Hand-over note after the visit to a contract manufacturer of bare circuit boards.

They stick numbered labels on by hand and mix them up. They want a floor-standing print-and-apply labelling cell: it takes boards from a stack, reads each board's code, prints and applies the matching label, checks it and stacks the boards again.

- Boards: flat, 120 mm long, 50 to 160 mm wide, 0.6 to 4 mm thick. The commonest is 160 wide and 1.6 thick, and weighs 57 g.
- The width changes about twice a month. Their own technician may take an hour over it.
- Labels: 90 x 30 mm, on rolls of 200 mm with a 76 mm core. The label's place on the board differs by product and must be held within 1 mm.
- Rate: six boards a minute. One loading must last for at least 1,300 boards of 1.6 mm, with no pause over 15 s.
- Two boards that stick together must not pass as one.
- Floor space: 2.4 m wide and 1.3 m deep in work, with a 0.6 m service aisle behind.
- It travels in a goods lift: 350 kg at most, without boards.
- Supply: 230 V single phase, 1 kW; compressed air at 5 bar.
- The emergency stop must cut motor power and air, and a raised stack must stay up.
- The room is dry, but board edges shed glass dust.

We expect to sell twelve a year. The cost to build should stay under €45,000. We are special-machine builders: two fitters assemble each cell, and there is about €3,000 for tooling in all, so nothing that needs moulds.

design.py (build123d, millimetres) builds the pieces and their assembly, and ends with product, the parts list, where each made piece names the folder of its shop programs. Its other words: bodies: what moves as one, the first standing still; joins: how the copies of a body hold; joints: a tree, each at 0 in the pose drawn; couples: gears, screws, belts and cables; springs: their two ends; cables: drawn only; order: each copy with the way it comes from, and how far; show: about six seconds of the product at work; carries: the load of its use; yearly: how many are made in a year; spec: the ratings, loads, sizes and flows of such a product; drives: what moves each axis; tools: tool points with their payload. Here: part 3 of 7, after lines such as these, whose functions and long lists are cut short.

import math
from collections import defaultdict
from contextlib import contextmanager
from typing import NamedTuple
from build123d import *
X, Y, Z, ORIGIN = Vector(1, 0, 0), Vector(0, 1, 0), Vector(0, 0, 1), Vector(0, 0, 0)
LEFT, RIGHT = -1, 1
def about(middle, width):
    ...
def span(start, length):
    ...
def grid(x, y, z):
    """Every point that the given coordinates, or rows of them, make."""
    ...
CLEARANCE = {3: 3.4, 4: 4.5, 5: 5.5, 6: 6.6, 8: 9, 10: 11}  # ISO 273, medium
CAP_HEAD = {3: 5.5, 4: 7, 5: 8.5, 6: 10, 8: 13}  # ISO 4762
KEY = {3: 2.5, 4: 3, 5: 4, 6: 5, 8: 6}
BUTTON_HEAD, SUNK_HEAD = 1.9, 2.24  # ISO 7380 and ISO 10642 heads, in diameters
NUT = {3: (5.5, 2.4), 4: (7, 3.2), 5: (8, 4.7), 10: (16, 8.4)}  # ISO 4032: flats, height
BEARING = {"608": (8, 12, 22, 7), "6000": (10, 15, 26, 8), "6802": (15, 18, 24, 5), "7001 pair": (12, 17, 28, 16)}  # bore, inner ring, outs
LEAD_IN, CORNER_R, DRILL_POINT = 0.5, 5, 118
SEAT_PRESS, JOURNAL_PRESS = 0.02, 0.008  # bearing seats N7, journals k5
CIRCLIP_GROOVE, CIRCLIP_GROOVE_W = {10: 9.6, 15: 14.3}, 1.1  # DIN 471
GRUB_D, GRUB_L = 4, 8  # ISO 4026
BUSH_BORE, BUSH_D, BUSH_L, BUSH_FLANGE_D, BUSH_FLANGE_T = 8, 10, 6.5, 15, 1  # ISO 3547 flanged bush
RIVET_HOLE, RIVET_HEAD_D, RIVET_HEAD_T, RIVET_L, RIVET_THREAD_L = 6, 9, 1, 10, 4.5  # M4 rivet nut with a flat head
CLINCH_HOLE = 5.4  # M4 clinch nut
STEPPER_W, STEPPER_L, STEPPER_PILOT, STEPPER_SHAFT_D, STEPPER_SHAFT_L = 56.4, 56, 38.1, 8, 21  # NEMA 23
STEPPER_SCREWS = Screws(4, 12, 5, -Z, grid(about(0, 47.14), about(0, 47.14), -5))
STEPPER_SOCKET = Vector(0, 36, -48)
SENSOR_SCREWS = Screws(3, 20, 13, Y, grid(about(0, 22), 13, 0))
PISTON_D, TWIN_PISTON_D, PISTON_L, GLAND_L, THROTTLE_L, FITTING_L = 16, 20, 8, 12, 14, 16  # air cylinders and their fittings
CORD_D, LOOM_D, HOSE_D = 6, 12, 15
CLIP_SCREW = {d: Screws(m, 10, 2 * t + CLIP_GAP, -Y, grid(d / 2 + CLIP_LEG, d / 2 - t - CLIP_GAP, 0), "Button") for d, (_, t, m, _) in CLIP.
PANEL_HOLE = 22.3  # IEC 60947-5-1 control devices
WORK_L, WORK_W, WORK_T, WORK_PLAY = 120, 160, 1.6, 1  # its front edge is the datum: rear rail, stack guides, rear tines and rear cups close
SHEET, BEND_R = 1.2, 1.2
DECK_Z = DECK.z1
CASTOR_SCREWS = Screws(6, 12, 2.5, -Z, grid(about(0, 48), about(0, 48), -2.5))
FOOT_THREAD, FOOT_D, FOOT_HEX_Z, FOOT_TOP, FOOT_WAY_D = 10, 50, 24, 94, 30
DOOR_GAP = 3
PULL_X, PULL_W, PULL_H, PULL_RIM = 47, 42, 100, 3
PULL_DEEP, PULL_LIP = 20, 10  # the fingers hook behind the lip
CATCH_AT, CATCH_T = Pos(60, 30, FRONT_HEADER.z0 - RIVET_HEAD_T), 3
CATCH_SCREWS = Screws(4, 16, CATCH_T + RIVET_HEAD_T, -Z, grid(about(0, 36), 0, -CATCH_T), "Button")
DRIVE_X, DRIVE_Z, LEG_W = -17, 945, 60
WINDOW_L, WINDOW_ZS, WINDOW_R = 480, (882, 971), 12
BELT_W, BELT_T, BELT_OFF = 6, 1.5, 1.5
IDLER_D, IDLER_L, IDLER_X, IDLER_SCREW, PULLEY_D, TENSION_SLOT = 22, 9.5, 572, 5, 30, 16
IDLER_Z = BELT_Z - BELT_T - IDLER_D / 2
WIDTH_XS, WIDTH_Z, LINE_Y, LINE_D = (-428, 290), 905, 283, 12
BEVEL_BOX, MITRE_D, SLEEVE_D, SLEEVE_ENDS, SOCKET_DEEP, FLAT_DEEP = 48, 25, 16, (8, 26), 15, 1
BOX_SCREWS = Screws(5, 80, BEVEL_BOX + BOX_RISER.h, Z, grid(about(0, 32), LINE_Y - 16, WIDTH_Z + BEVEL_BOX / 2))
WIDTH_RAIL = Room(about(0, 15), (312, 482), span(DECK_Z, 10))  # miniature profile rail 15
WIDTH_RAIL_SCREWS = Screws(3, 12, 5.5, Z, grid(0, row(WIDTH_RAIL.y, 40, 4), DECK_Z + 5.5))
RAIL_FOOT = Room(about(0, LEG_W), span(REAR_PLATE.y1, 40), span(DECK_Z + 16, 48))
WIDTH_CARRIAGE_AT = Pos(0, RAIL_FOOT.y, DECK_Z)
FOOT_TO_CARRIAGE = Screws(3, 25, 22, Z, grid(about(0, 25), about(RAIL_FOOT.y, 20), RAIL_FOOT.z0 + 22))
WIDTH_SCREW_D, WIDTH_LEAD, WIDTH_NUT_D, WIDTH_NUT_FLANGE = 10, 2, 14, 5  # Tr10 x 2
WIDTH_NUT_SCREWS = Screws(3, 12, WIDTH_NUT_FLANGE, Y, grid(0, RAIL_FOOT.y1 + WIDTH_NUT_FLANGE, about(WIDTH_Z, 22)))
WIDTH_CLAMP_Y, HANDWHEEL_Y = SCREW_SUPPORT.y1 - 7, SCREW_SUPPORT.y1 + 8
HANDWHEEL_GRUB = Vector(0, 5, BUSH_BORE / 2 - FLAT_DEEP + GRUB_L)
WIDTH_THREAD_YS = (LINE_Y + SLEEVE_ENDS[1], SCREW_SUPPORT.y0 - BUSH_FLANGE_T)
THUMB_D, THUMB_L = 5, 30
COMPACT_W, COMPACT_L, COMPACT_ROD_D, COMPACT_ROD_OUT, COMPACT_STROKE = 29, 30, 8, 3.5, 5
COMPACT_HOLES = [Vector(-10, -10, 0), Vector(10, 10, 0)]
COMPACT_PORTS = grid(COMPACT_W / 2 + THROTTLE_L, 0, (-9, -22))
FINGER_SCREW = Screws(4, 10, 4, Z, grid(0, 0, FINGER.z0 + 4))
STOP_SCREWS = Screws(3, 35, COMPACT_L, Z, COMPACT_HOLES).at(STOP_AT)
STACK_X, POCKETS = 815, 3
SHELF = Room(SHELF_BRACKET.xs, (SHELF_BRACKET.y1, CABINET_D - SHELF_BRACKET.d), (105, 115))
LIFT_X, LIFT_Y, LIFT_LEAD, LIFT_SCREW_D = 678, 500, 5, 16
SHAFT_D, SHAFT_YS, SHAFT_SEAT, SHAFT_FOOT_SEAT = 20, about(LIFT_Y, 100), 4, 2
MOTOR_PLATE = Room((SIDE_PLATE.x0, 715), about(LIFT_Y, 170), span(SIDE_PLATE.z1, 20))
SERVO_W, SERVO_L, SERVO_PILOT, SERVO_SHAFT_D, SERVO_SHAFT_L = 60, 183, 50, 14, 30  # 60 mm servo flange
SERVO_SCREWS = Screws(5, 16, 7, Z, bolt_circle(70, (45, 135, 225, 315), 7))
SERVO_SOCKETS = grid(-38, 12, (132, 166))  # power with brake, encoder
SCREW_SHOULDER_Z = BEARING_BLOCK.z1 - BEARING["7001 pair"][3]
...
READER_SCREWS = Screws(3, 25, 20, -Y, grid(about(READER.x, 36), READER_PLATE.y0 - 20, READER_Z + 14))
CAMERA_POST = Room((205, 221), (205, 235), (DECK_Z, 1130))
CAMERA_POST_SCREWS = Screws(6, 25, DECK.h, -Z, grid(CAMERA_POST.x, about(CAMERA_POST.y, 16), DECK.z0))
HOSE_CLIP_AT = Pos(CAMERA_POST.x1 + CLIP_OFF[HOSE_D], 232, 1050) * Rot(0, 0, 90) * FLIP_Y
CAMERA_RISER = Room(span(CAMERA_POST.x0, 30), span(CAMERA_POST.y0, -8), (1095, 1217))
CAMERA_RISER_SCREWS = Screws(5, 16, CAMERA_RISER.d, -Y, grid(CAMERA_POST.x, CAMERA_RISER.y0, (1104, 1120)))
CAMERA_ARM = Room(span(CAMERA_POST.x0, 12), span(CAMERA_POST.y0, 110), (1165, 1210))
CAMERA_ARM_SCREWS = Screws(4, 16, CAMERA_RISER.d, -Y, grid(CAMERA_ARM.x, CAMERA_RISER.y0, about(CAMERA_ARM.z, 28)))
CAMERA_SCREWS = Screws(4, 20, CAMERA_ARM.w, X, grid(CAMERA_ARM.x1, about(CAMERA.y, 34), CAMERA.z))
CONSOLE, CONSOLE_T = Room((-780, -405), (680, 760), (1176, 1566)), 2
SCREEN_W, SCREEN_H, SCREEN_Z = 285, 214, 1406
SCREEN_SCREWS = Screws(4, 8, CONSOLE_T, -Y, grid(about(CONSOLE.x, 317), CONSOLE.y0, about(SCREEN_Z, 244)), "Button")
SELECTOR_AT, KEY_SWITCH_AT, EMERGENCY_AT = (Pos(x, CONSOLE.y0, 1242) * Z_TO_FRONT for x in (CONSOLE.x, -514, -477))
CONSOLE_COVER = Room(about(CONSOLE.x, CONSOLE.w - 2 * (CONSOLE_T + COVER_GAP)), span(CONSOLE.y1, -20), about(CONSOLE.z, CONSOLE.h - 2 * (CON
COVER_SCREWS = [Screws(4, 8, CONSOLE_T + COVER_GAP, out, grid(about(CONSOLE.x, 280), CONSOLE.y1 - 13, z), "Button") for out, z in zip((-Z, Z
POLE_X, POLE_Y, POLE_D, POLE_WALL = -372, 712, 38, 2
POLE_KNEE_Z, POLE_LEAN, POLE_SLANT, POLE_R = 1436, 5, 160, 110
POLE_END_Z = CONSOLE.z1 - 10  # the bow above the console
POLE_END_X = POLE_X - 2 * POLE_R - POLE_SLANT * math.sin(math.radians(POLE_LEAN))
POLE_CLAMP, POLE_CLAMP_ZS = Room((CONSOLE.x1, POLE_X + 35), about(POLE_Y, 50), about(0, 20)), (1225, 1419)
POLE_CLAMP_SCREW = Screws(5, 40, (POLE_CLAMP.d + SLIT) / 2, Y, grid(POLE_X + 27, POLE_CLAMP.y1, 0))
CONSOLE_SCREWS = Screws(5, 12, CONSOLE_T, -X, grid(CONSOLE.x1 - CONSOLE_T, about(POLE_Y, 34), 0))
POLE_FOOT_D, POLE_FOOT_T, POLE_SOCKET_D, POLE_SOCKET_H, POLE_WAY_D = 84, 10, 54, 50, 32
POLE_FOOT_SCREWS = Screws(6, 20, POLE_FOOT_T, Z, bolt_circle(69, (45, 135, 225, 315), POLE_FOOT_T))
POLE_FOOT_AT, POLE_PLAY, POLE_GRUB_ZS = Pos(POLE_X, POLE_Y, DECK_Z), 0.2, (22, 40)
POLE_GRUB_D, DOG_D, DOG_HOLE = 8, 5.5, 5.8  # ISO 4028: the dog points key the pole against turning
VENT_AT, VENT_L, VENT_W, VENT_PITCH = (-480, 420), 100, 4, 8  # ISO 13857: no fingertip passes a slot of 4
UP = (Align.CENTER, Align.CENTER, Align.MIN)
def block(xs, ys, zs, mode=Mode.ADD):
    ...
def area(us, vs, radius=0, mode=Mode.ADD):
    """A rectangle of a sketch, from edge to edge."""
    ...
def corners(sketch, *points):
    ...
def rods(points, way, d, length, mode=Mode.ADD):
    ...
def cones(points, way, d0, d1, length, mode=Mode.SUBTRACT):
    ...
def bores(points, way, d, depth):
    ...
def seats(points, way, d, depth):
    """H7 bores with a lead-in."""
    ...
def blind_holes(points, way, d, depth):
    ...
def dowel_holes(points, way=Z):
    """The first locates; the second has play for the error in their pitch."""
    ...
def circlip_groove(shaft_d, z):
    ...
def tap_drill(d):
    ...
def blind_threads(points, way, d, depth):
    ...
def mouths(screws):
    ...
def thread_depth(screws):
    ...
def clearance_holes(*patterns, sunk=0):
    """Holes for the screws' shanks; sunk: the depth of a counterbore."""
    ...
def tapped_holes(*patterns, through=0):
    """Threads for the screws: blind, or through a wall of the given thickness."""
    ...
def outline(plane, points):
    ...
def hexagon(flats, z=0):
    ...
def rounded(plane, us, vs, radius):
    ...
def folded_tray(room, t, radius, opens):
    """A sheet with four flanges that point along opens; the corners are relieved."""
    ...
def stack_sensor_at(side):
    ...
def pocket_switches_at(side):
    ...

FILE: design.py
def make_carriage():
    room = CARRIAGE
    with BuildPart() as carriage:
        with BuildSketch(room.middle(Plane.XY)) as face:
            Polygon((room.x1, room.y0), (room.x1, room.y1), (room.x0, room.y1), (room.x0, CARRIAGE_KNEE_Y), (room.x1 - CARRIAGE_TIP_W, room.y0), align=None)
            fillet(face.vertices(), CORNER_R)
        extrude(amount=room.h / 2, both=True)
        with Locations(CARRIAGE.datum):
            seats(grid(LIFT_X, SHAFT_YS, CARRIAGE.z0), Z, BALL_BUSH_D, CARRIAGE.h)
            seats(grid(LIFT_X, LIFT_Y, CARRIAGE.z0), Z, BALL_NUT_D, CARRIAGE.h)
            tapped_holes(*[BALL_BUSH_SCREWS.at(Pos(LIFT_X, y, CARRIAGE.z0)) for y in SHAFT_YS], through=CARRIAGE.h)
            tapped_holes(BALL_NUT_SCREWS.at(Pos(LIFT_X, LIFT_Y, CARRIAGE.z0)), through=CARRIAGE.h)
            tapped_holes(TINE_THREADS)
    return carriage.part


def make_platform():
    room = PLATFORM
    with BuildPart() as tine:
        with BuildSketch(room.middle(Plane.XY)) as face:
            area(room.xs, about(TINE_Y, TINE_T))
            area(span(room.x0, TINE_HEEL_T), room.ys)
            fillet(corners(face, (room.x0 + TINE_HEEL_T, room.y1 - TINE_T)), TINE_R)
        extrude(amount=room.h / 2, both=True)
        with BuildSketch(room.middle(Plane.YZ)), Locations((TINE_SLOT_Y, room.z)):
            SlotCenterToCenter(2 * TINE_PITCH, CLEARANCE[PLATFORM_SCREWS.d])
        extrude(amount=room.w, both=True, mode=Mode.SUBTRACT)
    return tine.part


def make_sensor_arm():
    with BuildPart() as arm:
        Box(*SENSOR_ARM.size)
        with Locations(SENSOR_ARM.datum):
            tapped_holes(SENSOR_ARM_SCREWS, through=SENSOR_ARM.w)
            tapped_holes(SENSOR_SCREWS.at(stack_sensor_at(RIGHT)), through=SENSOR_ARM.h)
    return arm.part


def make_magazine_floor():
    room = MAGAZINE_FLOOR
    with BuildPart() as floor:
        with BuildSketch(room.middle(Plane.XY)) as face:
            area(room.xs, room.ys)
            area(*FLAG)
            fillet(corners(face, *[(room.x1, y) for y in FLAG[1]]), WINDOW_R)
        extrude(amount=room.h / 2, both=True)
        with Locations(room.datum):
            tapped_holes(*[GUIDE_FOOT_SCREWS.at(Pos(0, y, 0)) for y in GUIDE_THREAD_YS], through=room.h)
            clearance_holes(*[SADDLE_SCREWS.at(Pos(0, y, 0)) for y in SADDLE_YS], sunk=room.h)
    return floor.part


def make_guide_foot():
    room = GUIDE_FOOT
    with BuildPart() as foot:
        with BuildSketch(room.middle(Plane.XY)) as face:
            area(room.xs, about(0, GUIDE_FLANGE_W))
            area((GUIDE_FOOT_KNEE_X, room.x1), room.ys)
            fillet(corners(face, *[(GUIDE_FOOT_KNEE_X, y) for y in about(0, GUIDE_FLANGE_W)]), GUIDE_FOOT_R)
            with Locations(*[(p.X, p.Y) for p in GUIDE_FOOT_SCREWS.seats]):
                SlotCenterToCenter(GUIDE_PITCH, CLEARANCE[GUIDE_FOOT_SCREWS.d], rotation=90, mode=Mode.SUBTRACT)
        extrude(amount=room.h / 2, both=True)
        with Locations(room.datum):
            block(MAGAZINE_FLOOR.xs, room.ys, MAGAZINE_FLOOR.zs, Mode.SUBTRACT)
            clearance_holes(*GUIDE_SCREWS)
    return foot.part


def make_stack_guide():
    with BuildPart() as guide:
        with BuildSketch(STACK_GUIDE.middle(Plane.XY)):  # an H: each flange holds the corners of two stacks
            area(STACK_GUIDE.xs, about(0, GUIDE_WEB))
            for x, width in GUIDE_FLANGES:
                area(about(x, GUIDE_FLANGE_T), about(0, width))
        extrude(amount=STACK_GUIDE.h / 2, both=True)
        top = guide.faces().sort_by(Axis.Z)[-1]
        mouth = [e for e in top.edges() if abs(e.center().X) < WORK_L / 2 + WORK_PLAY]
        chamfer(mouth, GUIDE_LEAD_H * math.tan(math.radians(GUIDE_LEAD_ANGLE)), GUIDE_LEAD_H, reference=top)
        with Locations(STACK_GUIDE.datum):
            tapped_holes(*GUIDE_SCREWS)
    return guide.part


def make_saddle():
    with BuildPart() as saddle:
        Box(*SADDLE.size)
        with Locations(SADDLE.datum):
            clearance_holes(SADDLE_SCREWS)
    return saddle.part


def make_switch_rail():
    with BuildPart() as rail:
        Box(*SWITCH_RAIL.size)
        with Locations(SWITCH_RAIL.datum):
            tapped_holes(SWITCH_RAIL_SCREWS, *[SENSOR_SCREWS.at(p) for p in pocket_switches_at(RIGHT)])
    return rail.part


# ---- Transfer arms
def arm_stand(room, side, arm_at, clip_at, loom_ways=()):
    """A column on the deck with a beam that reaches over the stack."""
    toe, tip = sorted(abs(x) for x in room.xs)
    turned = lambda xs: [side * x for x in xs]
    with BuildPart() as stand:
        with BuildSketch(room.middle(Plane.XZ)) as face:
            area(turned(STAND_XS), room.zs)
            area(turned((STAND_XS[0], tip)), (STAND_BEAM_Z, room.z1))
            area(turned((toe, STAND_XS[1])), (room.z0, STAND_TOE_Z))
            fillet(corners(face, (side * STAND_XS[1], STAND_BEAM_Z), (side * STAND_XS[0], STAND_TOE_Z), (side * STAND_XS[0], room.z1)), CORNER_R)
            for xs, zs in (STAND_WINDOW, STAND_NOTCH):
                area(turned(xs), zs, CORNER_R, Mode.SUBTRACT)
        extrude(amount=room.d / 2, both=True)
        with Locations(room.datum):
            clearance_holes(ARM_SCREWS.at(arm_at))
            tapped_holes(STAND_SCREWS.on(side))
            dowel_holes(STAND_DOWELS[side])
            tapped_holes(CLIP_SCREW[LOOM_D].at(clip_at), through=room.d)
            if loom_ways:
                bores(loom_ways, Y, LOOM_WAY_D, room.d)
    return stand.part


def make_feed_stand():
    return arm_stand(FEED_STAND, LEFT, FEED_ARM_AT, FEED_STAND_CLIP_AT, [LOOM_WAY])


def make_discharge_stand():
    return arm_stand(DISCHARGE_STAND, RIGHT, STACK_ARM_AT, DISCHARGE_STAND_CLIP_AT)


def head_plate(room, head_x, arm_at, clip_at):
    with BuildPart() as plate:
        with BuildSketch(room.middle(Plane.XZ)) as face:
            area(room.xs if room.x1 > HEAD_FLAG_X else (room.x0, HEAD_MAST_XS[1]), (room.z0, HEAD_SHOULDER_Z))
            area(HEAD_MAST_XS, room.zs)
            area((HEAD_MAST_XS[0], HEAD_FLAG_X), (HEAD_FLAG_Z, room.z1))
            fillet(corners(face, *[(x, z) for x in HEAD_MAST_XS for z in (HEAD_SHOULDER_Z, HEAD_FLAG_Z)]), CORNER_R)
        extrude(amount=room.d / 2, both=True)
        with Locations(room.datum):
            clearance_holes(SLIDER_SCREWS.at(Pos(-head_x, 0, 0) * arm_at), sunk=room.d)
            tapped_holes(LIFT_BODY_SCREWS, EJECTOR_SCREWS, CLIP_SCREW[LOOM_D].at(clip_at), through=room.d)
    return plate.part


def make_feed_head_plate():
    return head_plate(FEED_HEAD_PLATE, -STACK_X, FEED_ARM_AT, FEED_HEAD_CLIP_AT)


def make_discharge_head_plate():
    return head_plate(DISCHARGE_HEAD_PLATE, DROP_X, STACK_ARM_AT, MAST_CLIP_AT)


def make_cup_spacer():
    with BuildPart() as spacer:
        Box(*CUP_SPACER.size)
        with Locations(CUP_SPACER.datum):
            clearance_holes(CUP_PLATE_SCREWS)
    return spacer.part


def make_cup_plate():
    with BuildPart() as plate:
        with BuildSketch(CUP_PLATE.middle(Plane.XY)):
            area(CUP_PLATE.xs, CUP_PLATE.ys, CORNER_R)
            for x in CUP_PLATE.xs:  # waist
                area(about(x, CUP_PLATE.w - CUP_WAIST[0]), about(CUP_PLATE.y, CUP_WAIST[1]), CORNER_R, Mode.SUBTRACT)
            with Locations(*[(x, sum(CUP_YS) / 2) for x in CUP_XS]):
                SlotCenterToCenter(CUP_YS[1] - CUP_YS[0], CLEARANCE[CUP_THREAD], rotation=90, mode=Mode.SUBTRACT)
        extrude(amount=CUP_PLATE.h / 2, both=True)
        with Locations(CUP_PLATE.datum):
            clearance_holes(CUP_PLATE_SCREWS)
            tapped_holes(BRANCH_SCREWS, through=CUP_PLATE.h)
    return plate.part


# ---- Printer stand and applicator
def make_printer_riser():
    with BuildPart() as riser:
        with BuildSketch(RISER.middle(Plane.XY)) as face:
            area(RISER.xs, (RISER.y0, RISER_EAR_Y))
            area(PRINTER.xs, RISER.ys)
            fillet(face.vertices(), CORNER_R)
            area(about(PRINTER.x, RISER_WINDOW[0]), about(PRINTER.y, RISER_WINDOW[1]), WINDOW_R, Mode.SUBTRACT)
        extrude(amount=RISER.h / 2, both=True)
        with Locations(RISER.datum):
            clearance_holes(PRINTER_SCREWS, DRAWER_LUG_SCREWS)
            clearance_holes(*[DRAWER_SCREWS.at(place) for place in DRAWER_CARRIAGES_AT], sunk=RISER.h)
    return riser.part


def make_riser_cheek():
    (front, rear), knee = CHEEK_FOOT_YS, CHEEK.z1 - CHEEK_RIM
    with BuildPart() as cheek:
        with BuildSketch(CHEEK.middle(Plane.YZ)):
            Polygon((front, CHEEK.z0), (rear, CHEEK.z0), (CHEEK.y1, knee), (CHEEK.y1, CHEEK.z1), (CHEEK.y0, CHEEK.z1), (CHEEK.y0, knee), align=None)
            area((front + CHEEK_RIM, rear - CHEEK_RIM), (CHEEK.z0 + CHEEK_RIM, knee), WINDOW_R, Mode.SUBTRACT)
        extrude(amount=CHEEK.w / 2, both=True)
        with Locations(CHEEK.datum):
            tapped_holes(CHEEK_FOOT_SCREWS, DRAWER_RAIL_SCREWS)
            tapped_holes(*[DRAWER_STOP_SCREWS.at(Pos(-CHEEK_XS[0], 0, 0) * place) for place in DRAWER_STOPS_AT], through=CHEEK.w)
    return cheek.part


def make_drawer_lug():
    with BuildPart() as lug:
        Box(*DRAWER_LUG.size)
        with Locations(DRAWER_LUG.datum):
            tapped_holes(DRAWER_LUG_SCREWS)
            bores([DRAWER_CLAMP], -X, THUMB_D, THUMB_L)
    return lug.part


def make_drawer_stop():
    with BuildPart() as stop:
        Box(*DRAWER_STOP.size)
        with Locations(DRAWER_STOP.datum):
            clearance_holes(DRAWER_STOP_SCREWS)
            tapped_holes(DRAWER_TRIM_SCREW.at(DRAWER_STOPS_AT[0].inverse()), through=DRAWER_STOP.d)
    return stop.part


def make_shuttle_stand():
    room = SHUTTLE_STAND
    with BuildPart() as stand:
        with BuildSketch(room.middle(Plane.YZ)) as face:
            area(room.ys, (room.z0, SHUTTLE_EAR_Z))
            area(span(room.y0, SHUTTLE_EAR_L), room.zs)
            fillet(corners(face, (room.y0 + SHUTTLE_EAR_L, SHUTTLE_EAR_Z), (room.y1, SHUTTLE_EAR_Z)), CORNER_R)
            area(*SHUTTLE_STAND_WINDOW, WINDOW_R, Mode.SUBTRACT)
            with Locations(*[(p.Y, p.Z) for p in SHUTTLE_SCREWS.seats]):
                SlotCenterToCenter(SHUTTLE_TRIM, CLEARANCE[SHUTTLE_SCREWS.d], rotation=90, mode=Mode.SUBTRACT)
        extrude(amount=room.w / 2, both=True)
        with Locations(room.datum):
            bores(grid(room.x, room.y0, STOP_ROD_Z), Y, STOP_ROD_WAY_D, SHUTTLE_EAR_L)
            tapped_holes(SHUTTLE_STAND_SCREWS)
    return stand.part


def make_applicator_arm():
    room, (low, high) = APPLICATOR_ARM, APPLICATOR_BEAM_ZS
    with BuildPart() as arm:
        with BuildSketch(room.middle(Plane.XZ)) as face:
            area(room.xs, APPLICATOR_BEAM_ZS)
            area((SHUTTLE.x0, room.x1), (room.z0, SHUTTLE_STAND.z1))
            area(TAMP.xs, (low, room.z1))
            fillet(corners(face, (TAMP.x0, high), (TAMP.x1, high), (SHUTTLE.x0, high), (SHUTTLE.x0, low)), CORNER_R)
        extrude(amount=room.d / 2, both=True)
        with Locations(room.datum):
            clearance_holes(APPLICATOR_SCREWS, sunk=room.d)
            tapped_holes(TAMP_SCREWS, through=room.d)
            bores(grid(SHUTTLE_STAND.x, room.y0, STOP_ROD_Z), Y, STOP_ROD_D, room.d)
    return arm.part


def make_pad_holder():
    with BuildPart() as holder:
        Box(*PAD_HOLDER.size)
        with Locations(PAD_HOLDER.datum):
            clearance_holes(HOLDER_SCREWS)
            bores([p + Z * PAD_PIN_L for p in PAD_PINS], -Z, PAD_PIN_D + PAD_PIN_PLAY, PAD_HOLDER.h)
    return holder.part


def air_gallery(port, length):
    blind_holes([port], X, tap_drill(AIR_PORT), length)
    bores([port], X, AIR_PORT, AIR_PORT)


def make_label_pad():
    with BuildPart() as pad:
        Box(*LABEL_PAD.size)
        with BuildSketch(LABEL_PAD.middle(Plane.XY).offset(-LABEL_PAD.h / 2)):
            for a, b in PAD_GROOVES:
                SlotCenterPoint(((a.X + b.X) / 2, (a.Y + b.Y) / 2), (b.X, b.Y), PAD_GROOVE_W)
        extrude(amount=PAD_GROOVE_DEEP, mode=Mode.SUBTRACT)
        with Locations(LABEL_PAD.datum):
            bores(PAD_PINS, -Z, PAD_PIN_THREAD, LABEL_PAD.h)
            tapped_holes(PAD_FACE_SCREWS)
            air_gallery(PAD_PORT, PAD_GALLERY_L)
            bores([PAD_HOLE_ROWS[0][1]], Z, PAD_DROP_D, PAD_PORT.Z - LABEL_PAD.z0)
    return pad.part


def make_pad_face():
    with BuildPart() as face:
        Box(*PAD_FACE.size)
        with Locations(PAD_FACE.datum):
            bores(sum(PAD_HOLE_ROWS, []), -Z, JET_D, PAD_FACE.h)
            clearance_holes(PAD_FACE_SCREWS)
    return face.part


def make_air_jet_bar():
    with BuildPart() as bar:
        Box(*JET_BAR.size)
        with Locations(JET_BAR.datum):
            clearance_holes(JET_BAR_SCREWS, sunk=JET_BAR.d)
            air_gallery(Vector(JET_BAR.x0, JET_BAR.y, JET_BAR.z), GALLERY_L)
            bores(JETS, JET_WAY, JET_D, JET_BAR.d)
    return bar.part


# ---- Reader and camera stands
def make_reader_post():
    with BuildPart() as post:
        Cylinder(READER_POST_D / 2, READER_POST_L, align=UP)
        chamfer(post.edges().filter_by(GeomType.CIRCLE), LEAD_IN)
        blind_threads([ORIGIN], Z, READER_POST_SCREW.d, thread_depth(READER_POST_SCREW))
    return post.part


def make_reader_rod(length=READER_ROD_L):
    with BuildPart() as rod:
        Cylinder(READER_ROD_D / 2, length, align=UP)
        chamfer(rod.edges().filter_by(GeomType.CIRCLE), LEAD_IN)
        blind_threads([ORIGIN], Z, READER_PLATE_SCREW.d, thread_depth(READER_PLATE_SCREW))
    return rod.part


def make_long_reader_rod():
    return make_reader_rod(READER_ROD_L + READER_REACHES[1])


def make_reader_clamp():
    room = READER_CLAMP
    with BuildPart() as clamp:
        Box(*room.size)
        with Locations(room.datum):
            seats(grid(0, 0, room.z1), -Z, READER_POST_D, room.h)
            seats(grid(READER_ROD_X, room.y1, READER_Z), -Y, READER_ROD_D, room.d)
            block((room.x0, 0), about(0, SLIT), room.zs, Mode.SUBTRACT)
            clearance_holes(READER_CLAMP_SCREW)
            tapped_holes(READER_CLAMP_SCREW, through=room.d)
            bores(grid(READER_ROD_X, 0, READER_Z), Z, THUMB_D, room.h)
    return clamp.part


def make_reader_plate():
    with BuildPart() as plate:
        Box(*READER_PLATE.size)
        chamfer(plate.edges().filter_by(Axis.Y).group_by(Axis.X)[0], 2 * CORNER_R)
        with Locations(READER_PLATE.datum):
            clearance_holes(READER_PLATE_SCREW)
            tapped_holes(READER_SCREWS, through=READER_PLATE.d)
    return plate.part


def make_camera_post():
    with BuildPart() as post:
        Box(*CAMERA_POST.size)
        with Locations(CAMERA_POST.datum):
            tapped_holes(CAMERA_POST_SCREWS, CAMERA_RISER_SCREWS, CLIP_SCREW[HOSE_D].at(HOSE_CLIP_AT))
    return post.part


def make_camera_riser():
    with BuildPart() as riser:
        Box(*CAMERA_RISER.size)
        with Locations(CAMERA_RISER.datum):
            clearance_holes(CAMERA_RISER_SCREWS, CAMERA_ARM_SCREWS)
    return riser.part

def make_camera_arm():
    with BuildPart() as arm:
        Box(*CAMERA_ARM.size)
        with Locations(CAMERA_ARM.datum):
            clearance_holes(CAMERA_SCREWS)
            tapped_holes(CAMERA_ARM_SCREWS)
    return arm.part


# ---- Console
def make_console():
    with BuildPart() as console:
        folded_tray(CONSOLE, CONSOLE_T, CONSOLE_T, Y)
        with Locations(CONSOLE.datum):
            block(about(CONSOLE.x, SCREEN_W), span(CONSOLE.y0, CONSOLE_T), about(SCREEN_Z, SCREEN_H), Mode.SUBTRACT)
            bores([p.position for p in (SELECTOR_AT, KEY_SWITCH_AT, EMERGENCY_AT)], Y, PANEL_HOLE, CONSOLE_T)
            bores(grid(POLE_END_X, POLE_Y, CONSOLE.z1), -Z, POLE_D + 3, CONSOLE_T)
            clearance_holes(SCREEN_SCREWS, *COVER_SCREWS, *[CONSOLE_SCREWS.at(Pos(0, 0, z)) for z in POLE_CLAMP_ZS])
    return console.part


def make_console_cover():
    with BuildPart() as cover:
        folded_tray(CONSOLE_COVER, CONSOLE_T, CONSOLE_T, -Y)
        with BuildSketch(Plane.XZ):
            with GridLocations(0, CONSOLE_COVER.h * 2 / 3, 1, 2), GridLocations(0, VENT_PITCH, 1, 4):
                SlotOverall(VENT_L, VENT_W)
        extrude(amount=CONSOLE_COVER.d, both=True, mode=Mode.SUBTRACT)
        with Locations(CONSOLE_COVER.datum):
            for screws in COVER_SCREWS:
                bores(mouths(screws), -screws.out, CLINCH_HOLE, CONSOLE_T)
    return cover.part


def make_pole():
    foot_z = DECK_Z + POLE_FOOT_T
    with BuildPart() as pole:
        with BuildLine(Plane.XZ) as path:
            upright = Line((0, 0), (0, POLE_KNEE_Z - foot_z))
            knee = CenterArc(upright @ 1 - Vector(POLE_R, 0), POLE_R, 0, POLE_LEAN)
            slant = Line(knee @ 1, knee @ 1 + (knee % 1) * POLE_SLANT)
            bow = CenterArc(knee.arc_center + (knee % 1) * POLE_SLANT, POLE_R, POLE_LEAN, 180 - POLE_LEAN)
            Line(bow @ 1, (POLE_END_X - POLE_X, POLE_END_Z - foot_z))
        with BuildSketch():
            Circle(POLE_D / 2)
            Circle(POLE_D / 2 - POLE_WALL, mode=Mode.SUBTRACT)
        sweep(path=path.line)
        bores([Z * (z - POLE_FOOT_T) for z in POLE_GRUB_ZS], Y, DOG_HOLE, POLE_D)
    return pole.part


def make_pole_foot():
    with BuildPart() as foot:
        Cylinder(POLE_FOOT_D / 2, POLE_FOOT_T, align=UP)
        Cylinder(POLE_SOCKET_D / 2, POLE_SOCKET_H, align=UP)
        Hole(POLE_WAY_D / 2)
        seats([Z * POLE_SOCKET_H], -Z, POLE_D + POLE_PLAY, POLE_SOCKET_H - POLE_FOOT_T)
        clearance_holes(POLE_FOOT_SCREWS)
        bores(grid(0, 0, POLE_GRUB_ZS), Y, POLE_GRUB_D, POLE_SOCKET_D)
    return foot.part


def make_pole_clamp():
    room = POLE_CLAMP
    with BuildPart() as clamp:
        Box(*room.size)
        with Locations(room.datum):
            seats(grid(POLE_X, POLE_Y, room.z1), -Z, POLE_D, room.h)
            block((POLE_X, room.x1), about(POLE_Y, SLIT), room.zs, Mode.SUBTRACT)
            clearance_holes(POLE_CLAMP_SCREW)
            tapped_holes(POLE_CLAMP_SCREW, through=room.d)
            tapped_holes(CONSOLE_SCREWS)
    return clamp.part


# ---- Bought: fasteners, bearings and fittings
def make_screw(head, d, length):
    with BuildPart() as screw:
        rods([ORIGIN], -Z, d, length)
        if head == "Cap":
            Cylinder(CAP_HEAD[d] / 2, d, align=UP)
            extrude(hexagon(KEY[d], d), -0.55 * d, mode=Mode.SUBTRACT)
        elif head == "Hexagon":
            extrude(hexagon(NUT[d][0]), 0.7 * d)
        elif head == "Button":
            rim = BUTTON_HEAD * d / 2
            revolve(outline(Plane.XZ, [(0, 0), (rim, 0), (rim, 0.1 * d), (0.75 * d, 0.38 * d), (0.4 * d, 0.55 * d), (0, 0.55 * d)]), Axis.Z)
            extrude(hexagon(0.6 * d, 0.55 * d), -0.35 * d, mode=Mode.SUBTRACT)
        else:
            cones([ORIGIN], -Z, SUNK_HEAD * d, d, (SUNK_HEAD - 1) * d / 2, Mode.ADD)
            extrude(hexagon(0.6 * d), -0.4 * d, mode=Mode.SUBTRACT)
    return screw.part


def make_set_screw(d):
    with BuildPart() as screw:
        rods([ORIGIN], -Z, d, GRUB_L)
        extrude(hexagon(d / 2), -d / 2, mode=Mode.SUBTRACT)
    return screw.part


def make_dog_screw():
    with BuildPart() as screw:
        add(make_set_screw(POLE_GRUB_D))
        rods([-Z * GRUB_L], -Z, DOG_D, POLE_WALL)
    return screw.part


def make_rivet_nut():
    with BuildPart() as nut:  # as set, but without the collar that folds out behind the wall
        Cylinder(RIVET_HEAD_D / 2, RIVET_HEAD_T, align=UP)
        rods([ORIGIN], -Z, RIVET_HOLE, RIVET_L)
        bores([Z * (RIVET_THREAD_L - RIVET_L)], Z, 4.7, RIVET_L)
        Hole(2)
    return nut.part


def make_clinch_nut():
    with BuildPart() as nut:
        rods([ORIGIN], Z, 7.9, 2)
        rods([ORIGIN], -Z, CLINCH_HOLE, 0.9)
        Hole(2)
    return nut.part


def make_thumb_screw():
    with BuildPart() as screw:
        rods([ORIGIN], -Z, THUMB_D, THUMB_L)
        chamfer(screw.edges().sort_by(Axis.Z)[0], LEAD_IN)
        revolve(outline(Plane.XZ, [(0, 0), (5, 0), (5, 7.5), (10, 7.5), (10, 11.5), (0, 11.5)]), Axis.Z)  # DIN 464
    return screw.part


def make_nut(d):
    flats, height = NUT[d]
    with BuildPart() as nut:
        extrude(hexagon(flats), height)
        Hole(d / 2)
    return nut.part


def make_ring(bore, outside, width):
    """Bearing rings, rubber buffers, and the pad's springs at their fitted length."""
    with BuildPart() as ring:
        Cylinder(outside / 2, width, align=UP)
        Hole(bore / 2)
    return ring.part


def make_inner_ring(size):
    bore, ring, _, width = BEARING[size]
    with BuildPart() as inner:
        add(make_ring(bore, ring, width))
        with Locations(Z * width / 4):
            add(make_ring(ring - 1, ring, width / 2), mode=Mode.SUBTRACT)  # raceway
    return inner.part


def make_outer_ring(size):
    _, ring, outside, width = BEARING[size]
    with BuildPart() as outer:
        add(make_ring(ring + 0.1, outside, width))
        with Locations(Z * width / 4):
            add(make_ring(ring - 0.9, outside, width / 2))  # the row of balls
    return outer.part


def make_pad_spring():
    return make_ring(SPRING_D - 2 * SPRING_WIRE, SPRING_D, SPRING_FITTED)


def make_lower_buffer():
    return make_ring(SHAFT_D - 0.6, BUFFER_D, CARRIAGE.z0 - BALL_BUSH_FLANGE + LIFT_RANGE[0] - SHELF.z1)


def make_upper_buffer():
    return make_ring(SHAFT_D - 0.6, BUFFER_D, MOTOR_PLATE.z0 - (CARRIAGE.z0 - BALL_BUSH_FLANGE + BALL_BUSH_L + LIFT_RANGE[1]))


def make_circlip(shaft_d):
    with BuildPart() as clip:
        with BuildSketch():
            Circle(CIRCLIP_GROOVE[shaft_d] / 2 + 1.8)
            Circle(CIRCLIP_GROOVE[shaft_d] / 2, mode=Mode.SUBTRACT)
            area((-1, 1), (0, shaft_d), mode=Mode.SUBTRACT)
        extrude(amount=1)
    return clip.part


def make_dowel(d, length):
    with BuildPart() as pin:
        Cylinder(d / 2, length, align=UP)
        chamfer(pin.edges().filter_by(GeomType.CIRCLE), 0.6)
    return pin.part


def make_plain_bush():
    with BuildPart() as bush:
        Cylinder(BUSH_FLANGE_D / 2, BUSH_FLANGE_T, align=UP)
        rods([ORIGIN], -Z, BUSH_D, BUSH_L)
        Hole(BUSH_BORE / 2 + 0.04)
    return bush.part


def make_thrust_washer():
    return make_ring(8.4, 16, DOOR_GAP - BUSH_FLANGE_T)


def make_pole_grommet():
    with BuildPart() as grommet:
        rods([ORIGIN], -Z, POLE_D, 2)
        rods([ORIGIN], Z, POLE_D - 2 * POLE_WALL + 0.6, 10)
        Hole(POLE_D / 2 - 2 * POLE_WALL)
    return grommet.part


def make_pad_pin():
    with BuildPart() as pin:
        rods([ORIGIN], -Z, PAD_PIN_THREAD, PAD_PIN_THREAD_L)
        rods([ORIGIN], Z, PAD_PIN_D - 0.05, PAD_PIN_L)
        rods([Z * PAD_PIN_L], Z, 10, 4.5)
        extrude(hexagon(3, PAD_PIN_L + 2), 3, mode=Mode.SUBTRACT)
    return pin.part


def make_grommet(hole, panel):
    with BuildPart() as grommet:
        with BuildSketch(Plane.XZ):
            area((hole / 2 - 3, hole / 2 + 3), (-1, 2.5), 1)
            area((hole / 2 - 3, hole / 2 + 0.8), (-panel - 2.5, 0), 0.7)
            area((hole / 2, hole), (-panel, 0), mode=Mode.SUBTRACT)
        revolve(axis=Axis.Z)
    return grommet.part


def make_levelling_foot():
    with BuildPart() as foot:
        revolve(outline(Plane.XZ, [(0, 0), (FOOT_D / 2, 0), (FOOT_D / 2, 5), (FOOT_THREAD, 17), (0, 17)]), Axis.Z)
        Cylinder(FOOT_THREAD / 2, FOOT_TOP, align=UP)
        extrude(hexagon(14, FOOT_HEX_Z), -6)
    return foot.part


def make_castor():
    wheel_d, trail, height = 45, 20, 65
    with BuildPart() as castor:
        extrude(rounded(Plane.XY, about(0, 60), about(0, 60), 5), -CASTOR_SCREWS.grip)
        rods([ORIGIN], -Z, 40, 12)
        for y in (-14, 12):
            extrude(outline(Plane.XZ.offset(y), [(14, -10), (-14, -10), (-trail - 9, -48), (-trail + 5, -50)]), 2, dir=-Y)
        axle = Vector(-trail, 0, wheel_d / 2 - height)
        rods([axle - Y * 10], Y, wheel_d, 20)
        rods([axle - Y * 17], Y, 8, 34)
        clearance_holes(CASTOR_SCREWS)
    return castor.part


def make_door_pull():
    cup_w, cup_h = PULL_W - 2 * PULL_RIM, PULL_H - 2 * PULL_RIM
    with BuildPart() as pull:
        extrude(rounded(Plane.XZ, about(0, PULL_W), about(0, PULL_H), 4), 2)
        block(about(0, cup_w), (0, PULL_DEEP), about(0, cup_h))
        for side in (LEFT, RIGHT):  # barbs
            extrude(outline(Plane.XY, [(side * cup_w / 2, SHEET), (side * (cup_w / 2 + 0.6), SHEET), (side * cup_w / 2, SHEET + 4)]), 10, both=True)
        extrude(rounded(Plane.XZ, about(0, cup_w - 3), about(0, cup_h - 3), 3), 2 - PULL_DEEP, mode=Mode.SUBTRACT)
        extrude(rounded(Plane.XZ, about(-PULL_LIP / 2, cup_w - 3 - PULL_LIP), about(0, cup_h - 3), 3), 2, mode=Mode.SUBTRACT)
    return pull.part


def make_door_catch():
    with BuildPart() as catch:
        block(about(0, 46), about(0, 14), (-CATCH_T, 0))
        block(about(0, 24), about(0, 14), (-17, 0))
        block(about(0, 24), (SHEET - CATCH_AT.position.Y, 0), (-17, -7))
        clearance_holes(CATCH_SCREWS)
    return catch.part


def make_stop_rod():
    with BuildPart() as rod:
        Cylinder(STOP_ROD_D / 2, STOP_ROD_L, align=UP)
    return rod.part


def make_stop_buffer():
    return make_ring(STOP_BUFFER_BORE, STOP_BUFFER_D, STOP_BUFFER_T)


def make_air_fitting():
    with BuildPart() as fitting:
        rods([ORIGIN], -Z, AIR_PORT, 4)
        extrude(hexagon(9), 5)
        rods([ORIGIN], Z, 8.5, FITTING_L)
        Hole(1.25)
    return fitting.part


# ---- Bought: motors and drive parts
def motor_section(width, screws, z):
    """A square motor body with its corners cleared for the screws."""
    with BuildSketch(Plane.XY.offset(z)) as section:
        Rectangle(width, width)
        for p in screws.seats:
            area(span(p.X - math.copysign(5, p.X), p.X), span(p.Y - math.copysign(5, p.Y), p.Y), 4.9, Mode.SUBTRACT)
    return section.sketch


def make_stepper():
    with BuildPart() as motor:
        extrude(rounded(Plane.XY, about(0, STEPPER_W), about(0, STEPPER_W), 4), -STEPPER_SCREWS.grip)
        extrude(motor_section(STEPPER_W, STEPPER_SCREWS, 0), -STEPPER_L)
        rods([ORIGIN], Z, STEPPER_PILOT, 1.6)
        block(about(0, 16), (0, STEPPER_SOCKET.Y), about(STEPPER_SOCKET.Z, 10))
        bores([Z * 2], -Z, STEPPER_SHAFT_D + 0.1, STEPPER_L - 4)
        clearance_holes(STEPPER_SCREWS)
    return motor.part


def make_stepper_shaft():
    with BuildPart() as shaft:
        rods([Z * STEPPER_SHAFT_L], -Z, STEPPER_SHAFT_D, STEPPER_SHAFT_L + STEPPER_L - 7)
        block(about(0, STEPPER_SHAFT_D), span(STEPPER_SHAFT_D / 2, -0.5), span(STEPPER_SHAFT_L, -15), Mode.SUBTRACT)
    return shaft.part


def make_servo():
    with BuildPart() as motor:
        extrude(rounded(Plane.XY, about(0, SERVO_W), about(0, SERVO_W), 4), SERVO_SCREWS.grip)
        extrude(motor_section(SERVO_W - 2, SERVO_SCREWS, 0), SERVO_L)
        for z0, z1 in ((0, 22), (23, 104), (105, 150), (151, SERVO_L - 1)):  # end shield, stator, brake, encoder
            extrude(motor_section(SERVO_W, SERVO_SCREWS, z0), z1 - z0)
        for socket in SERVO_SOCKETS:
            block((socket.X - 8, 0), about(0, 2 * socket.Y), about(socket.Z, 20))
        rods([ORIGIN], -Z, SERVO_PILOT - 0.02, 3)
        bores([-Z * 3], Z, SERVO_SHAFT_D + 0.1, 104)
        clearance_holes(SERVO_SCREWS)
    return motor.part


def make_servo_shaft():
    with BuildPart() as shaft:
        rods([-Z * SERVO_SHAFT_L], Z, SERVO_SHAFT_D, SERVO_SHAFT_L + 100)
        chamfer(shaft.edges().sort_by(Axis.Z)[0], LEAD_IN)
    return shaft.part


def make_coupling(d, length, low_bore, high_bore):
    """Two slit clamping hubs with a flexible middle."""
    with BuildPart() as coupling:
        Cylinder(d / 2 - 1.5, length, align=UP)
        for end, way, bore in ((0, 1, low_bore), (length, -1, high_bore)):
            rods([Z * end], Z * way, d, length / 3)
            bores([Z * end], Z * way, bore, length / 2)
            block((0, d), about(0, 1), span(end, way * length / 4), Mode.SUBTRACT)
            bores([Vector(0.34 * d, -d / 8, end + way * length / 8)], -Y, d / 6, d)  # socket of the hub's own screw
    return coupling.part


def make_ball_screw():
    thread_l = SCREW_SHOULDER_Z - SHELF.z1
    (foot, *_, foot_w), (journal, *_, journal_w) = BEARING["6000"], BEARING["7001 pair"]
    with BuildPart() as screw:
        Cylinder(LIFT_SCREW_D / 2, thread_l, align=UP)
        chamfer(screw.edges().filter_by(GeomType.CIRCLE), 0.8)
        rods([ORIGIN], -Z, foot + JOURNAL_PRESS, foot_w + 3)
        circlip_groove(foot, -foot_w)
        rods([Z * thread_l], Z, journal + JOURNAL_PRESS, journal_w)
        rods([Z * thread_l], Z, journal, JOURNAL_L)
        rods([Z * (thread_l + JOURNAL_L)], Z, DRIVE_END_D, DRIVE_END_L)
        ends = screw.edges().filter_by(GeomType.CIRCLE).sort_by(Axis.Z)
        chamfer([ends[0], ends[-1]], LEAD_IN)
    return screw.part


def make_ball_nut():
    with BuildPart() as nut:
        with BuildSketch():
            Circle(24)
            Rectangle(48, 40, mode=Mode.INTERSECT)
        extrude(amount=-BALL_NUT_FLANGE)
        Cylinder(BALL_NUT_D / 2 - 0.01, BALL_NUT_L - BALL_NUT_FLANGE, align=UP)
        Hole(LIFT_SCREW_D / 2 + 0.2)
        clearance_holes(BALL_NUT_SCREWS)
    return nut.part


def make_ball_bush():
    with BuildPart() as bush:
        extrude(rounded(Plane.XY, about(0, BALL_BUSH_FLANGE_W), about(0, BALL_BUSH_FLANGE_W), 6), -BALL_BUSH_FLANGE)
        Cylinder(BALL_BUSH_D / 2 - 0.01, BALL_BUSH_L - BALL_BUSH_FLANGE, align=UP)
        Hole(SHAFT_D / 2 + 0.02)
        clearance_holes(BALL_BUSH_SCREWS)
    return bush.part


def make_lock_nut():
    bore, ring, _, _ = BEARING["7001 pair"]
    with BuildPart() as nut:
        Cylinder(ring / 2 - 0.25, LOCK_NUT_H, align=UP)
        extrude(hexagon(19, LOCK_NUT_H), -8)
        Hole(bore / 2)
    return nut.part


def make_slide_rail():
    axis = Vector(SLIDE.x, SLIDE.y1, SLIDE_AXIS_Z)
    with BuildPart() as rail, Locations(SLIDE.datum):
        block(SLIDE.xs, SLIDE.ys, span(SLIDE.z0, 23))
        block(about(SLIDE.x, 44), SLIDE_WAY_YS, (SLIDE.z0 + 10, SLIDE.z1), Mode.SUBTRACT)
        for ys in ((SLIDE.y0, SLIDE_WAY_YS[0]), span(SLIDE_WAY_YS[1], 15)):  # bearing blocks
            block(SLIDE.xs, ys, (SLIDE.z0, SLIDE.z1 - 2))
        block(about(SLIDE.x, 57), span(SLIDE.y1, -8), about(SLIDE_AXIS_Z, 57))
        bores([axis], -Y, STEPPER_PILOT + 0.1, SLIDE.y1 - SLIDE_WAY_YS[1] - 15)
        bores([axis], -Y, STEPPER_SHAFT_D + 0.1, SLIDE.d - 4)
        clearance_holes(SLIDE_SCREWS, sunk=6)
        tapped_holes(STEPPER_SCREWS.at(SLIDE_MOTOR_AT), through=8)
    return rail.part


def make_slide_screw():
    with BuildPart() as screw, Locations(SLIDE.datum):
        rods(grid(SLIDE.x, SLIDE.y0 + 5, SLIDE_AXIS_Z), Y, STEPPER_SHAFT_D, SLIDE.d - STEPPER_SHAFT_L - 8)
        rods(grid(SLIDE.x, SLIDE_WAY_YS[0] + 0.1, SLIDE_AXIS_Z), Y, SLIDE_SCREW_D, SLIDE_WAY_YS[1] - SLIDE_WAY_YS[0] - 0.2)
    return screw.part


def make_slide_table():
    with BuildPart() as table, Locations(SLIDE.datum):
        block(about(SLIDE.x, 43.9), (SADDLE_YS[0] + SADDLE.y0, SADDLE_YS[1] + SADDLE.y1), (SLIDE.z0 + 10.05, SLIDE.z1 - 6))
        for y in SADDLE_YS:
            block(SADDLE.xs, about(y, SADDLE.d), (SLIDE.z0 + 23.05, SLIDE.z1))
            tapped_holes(SADDLE_SCREWS.at(Pos(0, y, 0)), through=thread_depth(SADDLE_SCREWS))
        bores(grid(SLIDE.x, SLIDE.y0, SLIDE_AXIS_Z), Y, SLIDE_SCREW_D + 0.2, SLIDE.d)
    return table.part


def make_idler_sleeve():
    with BuildPart() as sleeve:
        Cylinder(4, IDLER_L, align=UP)
        rods([Z * 2], Z, 11, 5)
        Hole(IDLER_SCREW / 2 + 0.05)
    return sleeve.part


def make_idler_wheel():
    middle = BELT_OFF + BELT_W / 2
    with BuildPart() as wheel:
        with BuildSketch(Plane.XZ):
            area((4.5, IDLER_D / 2 + 1), about(middle, BELT_W + 2))
            area((IDLER_D / 2, IDLER_D), about(middle, BELT_W + 0.4), mode=Mode.SUBTRACT)
            area((0, 5.55), about(middle, 5.1), mode=Mode.SUBTRACT)
        revolve(axis=Axis.Z)
    return wheel.part


def belt_side(off):
    """What lies within the belt's path, grown by off: over both end idlers, and down between the snub idlers round the drive pulley."""
    under, half = -IDLER_D / 2 - off, PULLEY_D / 2 + off
    with BuildSketch(Plane.XZ) as side:
        SlotCenterToCenter(2 * IDLER_X, IDLER_D + 2 * off)
        area(about(DRIVE_X, 2 * half), (DRIVE_Z - IDLER_Z, 0))
        with Locations((DRIVE_X, DRIVE_Z - IDLER_Z)):
            Circle(half)
        fillet(corners(side, (DRIVE_X - half, under), (DRIVE_X + half, under)), IDLER_D / 2 + BELT_T - off)
    return side.sketch


def make_belt():
    with BuildPart() as belt:
        extrude(belt_side(BELT_T), BELT_W / 2, both=True)
        extrude(belt_side(0), BELT_W, both=True, mode=Mode.SUBTRACT)
    return belt.part


def make_bevel_box():
    with BuildPart() as case:
        Box(BEVEL_BOX, BEVEL_BOX, BEVEL_BOX)
        chamfer(case.edges(), 1.5)
        Box(MITRE_D + 0.2, MITRE_D + 0.2, MITRE_D + 0.2, mode=Mode.SUBTRACT)
        for way in (X, Y):
            bores([ORIGIN], way, SLEEVE_D + 0.1, BEVEL_BOX)
            bores([-way * BEVEL_BOX / 2], way, 30, 1)  # bearing caps
        clearance_holes(BOX_SCREWS.at(Pos(0, -LINE_Y, -WIDTH_Z)))
    return case.part


def flatted_socket(mouth, way, d, depth):
    """A bore that takes a shaft end with its flat on top."""
    with BuildSketch(Plane(mouth, Z, way)) as socket:
        Circle(d / 2 + 0.01)
        area((d / 2 - FLAT_DEEP + 0.01, d), about(0, d), mode=Mode.SUBTRACT)
    extrude(socket.sketch, depth, mode=Mode.SUBTRACT)


def make_bevel_sleeve(way, bore):
    with BuildPart() as sleeve:
        cones([way * SLEEVE_ENDS[0]], way, 2 * SLEEVE_ENDS[0] - 0.1, MITRE_D - 0.1, MITRE_D / 2 - SLEEVE_ENDS[0], Mode.ADD)  # the mitre gear's pitch cone
        rods([way * MITRE_D / 2], way, SLEEVE_D, SLEEVE_ENDS[1] - MITRE_D / 2)
        flatted_socket(way * SLEEVE_ENDS[1], -way, bore, SOCKET_DEEP)
    return sleeve.part


def make_width_screw():
    """From the shoulder at the bevel box."""
    start, end = WIDTH_THREAD_YS
    tip = HANDWHEEL_Y + SOCKET_DEEP - start
    with BuildPart() as screw:
        rods([-Y * SOCKET_DEEP], Y, BUSH_BORE, tip + SOCKET_DEEP)
        rods([ORIGIN], Y, WIDTH_SCREW_D, end - start - 0.1)
        for ys in ((-SOCKET_DEEP, 0), span(tip, -SOCKET_DEEP)):
            block(about(0, BUSH_BORE), ys, span(BUSH_BORE / 2, -FLAT_DEEP), Mode.SUBTRACT)
    return screw.part


def make_width_nut():
    with BuildPart() as nut:
        rods([ORIGIN], Y, 30, WIDTH_NUT_FLANGE)
        rods([ORIGIN], -Y, WIDTH_NUT_D - 0.05, 18)
        bores([Y * WIDTH_NUT_FLANGE], -Y, WIDTH_SCREW_D + 0.1, RAIL_FOOT.d)
        clearance_holes(WIDTH_NUT_SCREWS.at(Pos(0, -RAIL_FOOT.y1, -WIDTH_Z)))
    return nut.part


def make_handwheel():
    with BuildPart() as wheel:
        with BuildSketch(Plane.XZ.offset(-10)):
            Circle(30)
            with PolarLocations(36, 7):
                Circle(10, mode=Mode.SUBTRACT)
        extrude(amount=-16)
        rods([ORIGIN], Y, 22, 12)
        flatted_socket(ORIGIN, Y, BUSH_BORE, SOCKET_DEEP)
        bores([HANDWHEEL_GRUB + Z], -Z, GRUB_D, GRUB_L + 2)
    return wheel.part


def rail_section(play):
    with BuildSketch(Plane.XZ) as section:
        area(about(0, WIDTH_RAIL.w + 2 * play), (-play, WIDTH_RAIL.h + play))
        for x in WIDTH_RAIL.xs:  # ball tracks
            area(about(x, 2.4 - 2 * play), about(6.5, 2.5 - 2 * play), mode=Mode.SUBTRACT)
    return section.sketch


def make_width_rail():
    with BuildPart() as rail:
        extrude(rail_section(0), WIDTH_RAIL.d / 2, both=True)
        clearance_holes(WIDTH_RAIL_SCREWS.at(Pos(0, -WIDTH_RAIL.y, -DECK_Z)), sunk=WIDTH_RAIL.h)
    return rail.part


def make_drawer_rail():
    with BuildPart() as rail:
        extrude(rail_section(0), CHEEK.d / 2, both=True)
        clearance_holes(DRAWER_RAIL_SCREWS.at(Pos(0, -CHEEK.y, -CHEEK.z1)), sunk=WIDTH_RAIL.h)
    return rail.part


def make_width_carriage():
    with BuildPart() as carriage:
        block(about(0, 32), about(0, 42), (4, RAIL_FOOT.z0 - DECK_Z))
        extrude(rail_section(0.05), 21, both=True, mode=Mode.SUBTRACT)
        tapped_holes(FOOT_TO_CARRIAGE.at(WIDTH_CARRIAGE_AT.inverse()), through=thread_depth(FOOT_TO_CARRIAGE))
    return carriage.part


# ---- Bought: pneumatics
def throttles(tips, way):
    """Exhaust throttles with push-in collets, which end at the tips."""
    rods(tips, -way, 6, THROTTLE_L + 1)
    rods([p - way * 2 for p in tips], -way, 9, THROTTLE_L - 4)


def piston_rooms(faces, way, stroke, bore=PISTON_D):
    """Inside a cylinder whose rods leave the faces along way."""
    bores([p - way * GLAND_L for p in faces], -way, bore + 0.1, stroke + PISTON_L)


def pistons(faces, way, stroke, rod_d, out, bore=PISTON_D):
    rods([p + way * out for p in faces], -way, rod_d, out + GLAND_L + stroke)
    rods([p - way * (GLAND_L + stroke) for p in faces], -way, bore, PISTON_L)


def make_traverse_cylinder():
    with BuildPart() as cylinder:
        for side in (LEFT, RIGHT):
            block(span(side * ARM_SPAN / 2, side * ARM_END_T), (SLIDER_PROUD - ARM_T / 2, ARM_T / 2), about(0, ARM_H))
        chamfer(cylinder.edges().filter_by(Axis.X), 2)
        rods(grid(-ARM_SPAN / 2, 0, about(0, ARM_ROD_PITCH)), X, ARM_ROD_D, ARM_SPAN)
        rods(grid(-ARM_SPAN / 2, 0, 0), X, ARM_TUBE_D, ARM_SPAN)
        block(about(0, ARM_SPAN), (15, 21), span(ARM_H / 2, -5))  # switch rail
        rods(grid(ARM_SPAN / 2, -13, 0), X, 10, ARM_END_T + 26)  # shock absorber and its lock nut
        rods(grid(ARM_SPAN / 2, -13, 0), X, 15, ARM_END_T + 4)
        throttles(ARM_PORTS, X)
        tapped_holes(ARM_SCREWS, through=thread_depth(ARM_SCREWS))
    return cylinder.part


def make_traverse_slider():
    with BuildPart() as slider:
        block(about(0, SLIDER_L), (-ARM_T / 2, 14), about(0, ARM_H - 6))
        chamfer(slider.edges().filter_by(Axis.X), 2)
        bores(grid(-SLIDER_L / 2, 0, about(0, ARM_ROD_PITCH)), X, ARM_ROD_D + 0.06, SLIDER_L)
        bores(grid(-SLIDER_L / 2, 0, 0), X, ARM_TUBE_D + 0.4, SLIDER_L)
        tapped_holes(SLIDER_SCREWS.at(SLIDER_AT.inverse()), through=thread_depth(SLIDER_SCREWS))
    return slider.part


def make_lift_cylinder():
    room = LIFT_BODY
    with BuildPart() as cylinder:
        Box(*room.size)
        chamfer(cylinder.edges().filter_by(Axis.Z), 2)
        with Locations(room.datum):
            rods(grid(0, room.y, room.z1), Z, PISTON_D + 4, LIFT_BARREL_H)
            for x in (-24, -3.5, 3.5, 24):  # switch grooves
                block(about(x, 3), span(room.y0, 3), room.zs, Mode.SUBTRACT)
            throttles(LIFT_PORTS[:1], -Y)
            throttles(LIFT_PORTS[1:], -X)
            piston_rooms(grid(0, room.y, room.z0), -Z, LIFT_STROKE)
            bores(grid(0, room.y, room.z0), Z, LIFT_PISTON_ROD + 0.1, GLAND_L)
            bores(grid(about(0, LIFT_ROD_PITCH), room.y, room.z0), Z, LIFT_ROD_D + 0.06, room.h)
            clearance_holes(LIFT_BODY_SCREWS, sunk=room.d)
    return cylinder.part


def make_lift_yoke():
    with BuildPart() as yoke:
        Box(*LIFT_YOKE.size)
        with Locations(LIFT_YOKE.datum):
            rods(grid(about(0, LIFT_ROD_PITCH), LIFT_YOKE.y, LIFT_YOKE.z1), Z, LIFT_ROD_D, LIFT_ROD_L)
            pistons(grid(0, LIFT_BODY.y, LIFT_BODY.z0), -Z, LIFT_STROKE, LIFT_PISTON_ROD, LIFT_BODY.z0 - LIFT_YOKE.z1)
            tapped_holes(CUP_PLATE_SCREWS, through=LIFT_YOKE.h)
    return yoke.part


def twin_cylinder(room, faces, way, stroke, ports, port_way):
    Box(*room.size)
    with Locations(room.datum):
        throttles(ports, port_way)
        piston_rooms(faces, way, stroke, TWIN_PISTON_D)
        bores(faces, -way, TWIN_ROD_D + 0.06, GLAND_L)


def make_shuttle_cylinder():
    with BuildPart() as cylinder:
        Box(*SHUTTLE.size)
        with Locations(SHUTTLE.datum):
            throttles(SHUTTLE_PORTS, Z)
            piston_rooms(SHUTTLE_GLAND, -Y, SHUTTLE_STROKE, SHUTTLE_PISTON_D)
            bores(SHUTTLE_GLAND, Y, SHUTTLE_PISTON_ROD + 0.1, GLAND_L)
            bores(SHUTTLE_RODS, Y, SHUTTLE_ROD_D + 0.06, SHUTTLE.d)
            tapped_holes(SHUTTLE_SCREWS, through=thread_depth(SHUTTLE_SCREWS))
    return cylinder.part


def make_shuttle_yoke():
    with BuildPart() as yoke:
        Box(*SHUTTLE_YOKE.size)
        with Locations(SHUTTLE_YOKE.datum):
            rods(grid(SHUTTLE.x, SHUTTLE_YOKE.y1, about(SHUTTLE.z, SHUTTLE_ROD_PITCH)), Y, SHUTTLE_ROD_D, SHUTTLE_ROD_L)
            pistons(SHUTTLE_GLAND, -Y, SHUTTLE_STROKE, SHUTTLE_PISTON_ROD, SHUTTLE.y0 - SHUTTLE_YOKE.y1, SHUTTLE_PISTON_D)
            tapped_holes(APPLICATOR_SCREWS, through=thread_depth(APPLICATOR_SCREWS))
    return yoke.part


def make_tamp_cylinder():
    with BuildPart() as cylinder:
        twin_cylinder(TAMP, TAMP_RODS, -Z, TAMP_STROKE, TAMP_PORTS, -X)
        with Locations(TAMP.datum):
            for x in about(TAMP.x, 46):  # switch grooves
                block(about(x, 4), span(TAMP.y0, 3), TAMP.zs, Mode.SUBTRACT)
            clearance_holes(TAMP_SCREWS, sunk=TAMP.d)
    return cylinder.part


def make_tamp_yoke():
    with BuildPart() as yoke:
        Box(*TAMP_YOKE.size)
        with Locations(TAMP_YOKE.datum):
            pistons(TAMP_RODS, -Z, TAMP_STROKE, TWIN_ROD_D, TAMP.z0 - TAMP_YOKE.z1, TWIN_PISTON_D)
            tapped_holes(HOLDER_SCREWS, through=TAMP_YOKE.h)
    return yoke.part


def make_compact_cylinder():
    with BuildPart() as cylinder:
        extrude(rounded(Plane.XY, about(0, COMPACT_W), about(0, COMPACT_W), 3), -COMPACT_L)
        throttles(COMPACT_PORTS, X)
        piston_rooms([ORIGIN], Z, COMPACT_STROKE)
        bores([ORIGIN], -Z, COMPACT_ROD_D + 0.06, GLAND_L)
        bores(COMPACT_HOLES, -Z, CLEARANCE[STOP_SCREWS.d], COMPACT_L)
    return cylinder.part


def make_compact_rod():
    with BuildPart() as rod:
        pistons([ORIGIN], Z, COMPACT_STROKE, COMPACT_ROD_D, COMPACT_ROD_OUT)
        tapped_holes(FINGER_SCREW, through=thread_depth(FINGER_SCREW))
    return rod.part


def make_cup_stem():
    with BuildPart() as stem:
        extrude(hexagon(10), -10)
        rods([ORIGIN], -Z, 8, CUP_STEM_L - 16)
        rods([ORIGIN], -Z, 6, CUP_STEM_L)
        rods([ORIGIN], -Z, 4, CUP_STEM_L + 3)
        bores([ORIGIN], -Z, CUP_THREAD, CUP_PORT_L)
        Hole(1.2)
    return stem.part
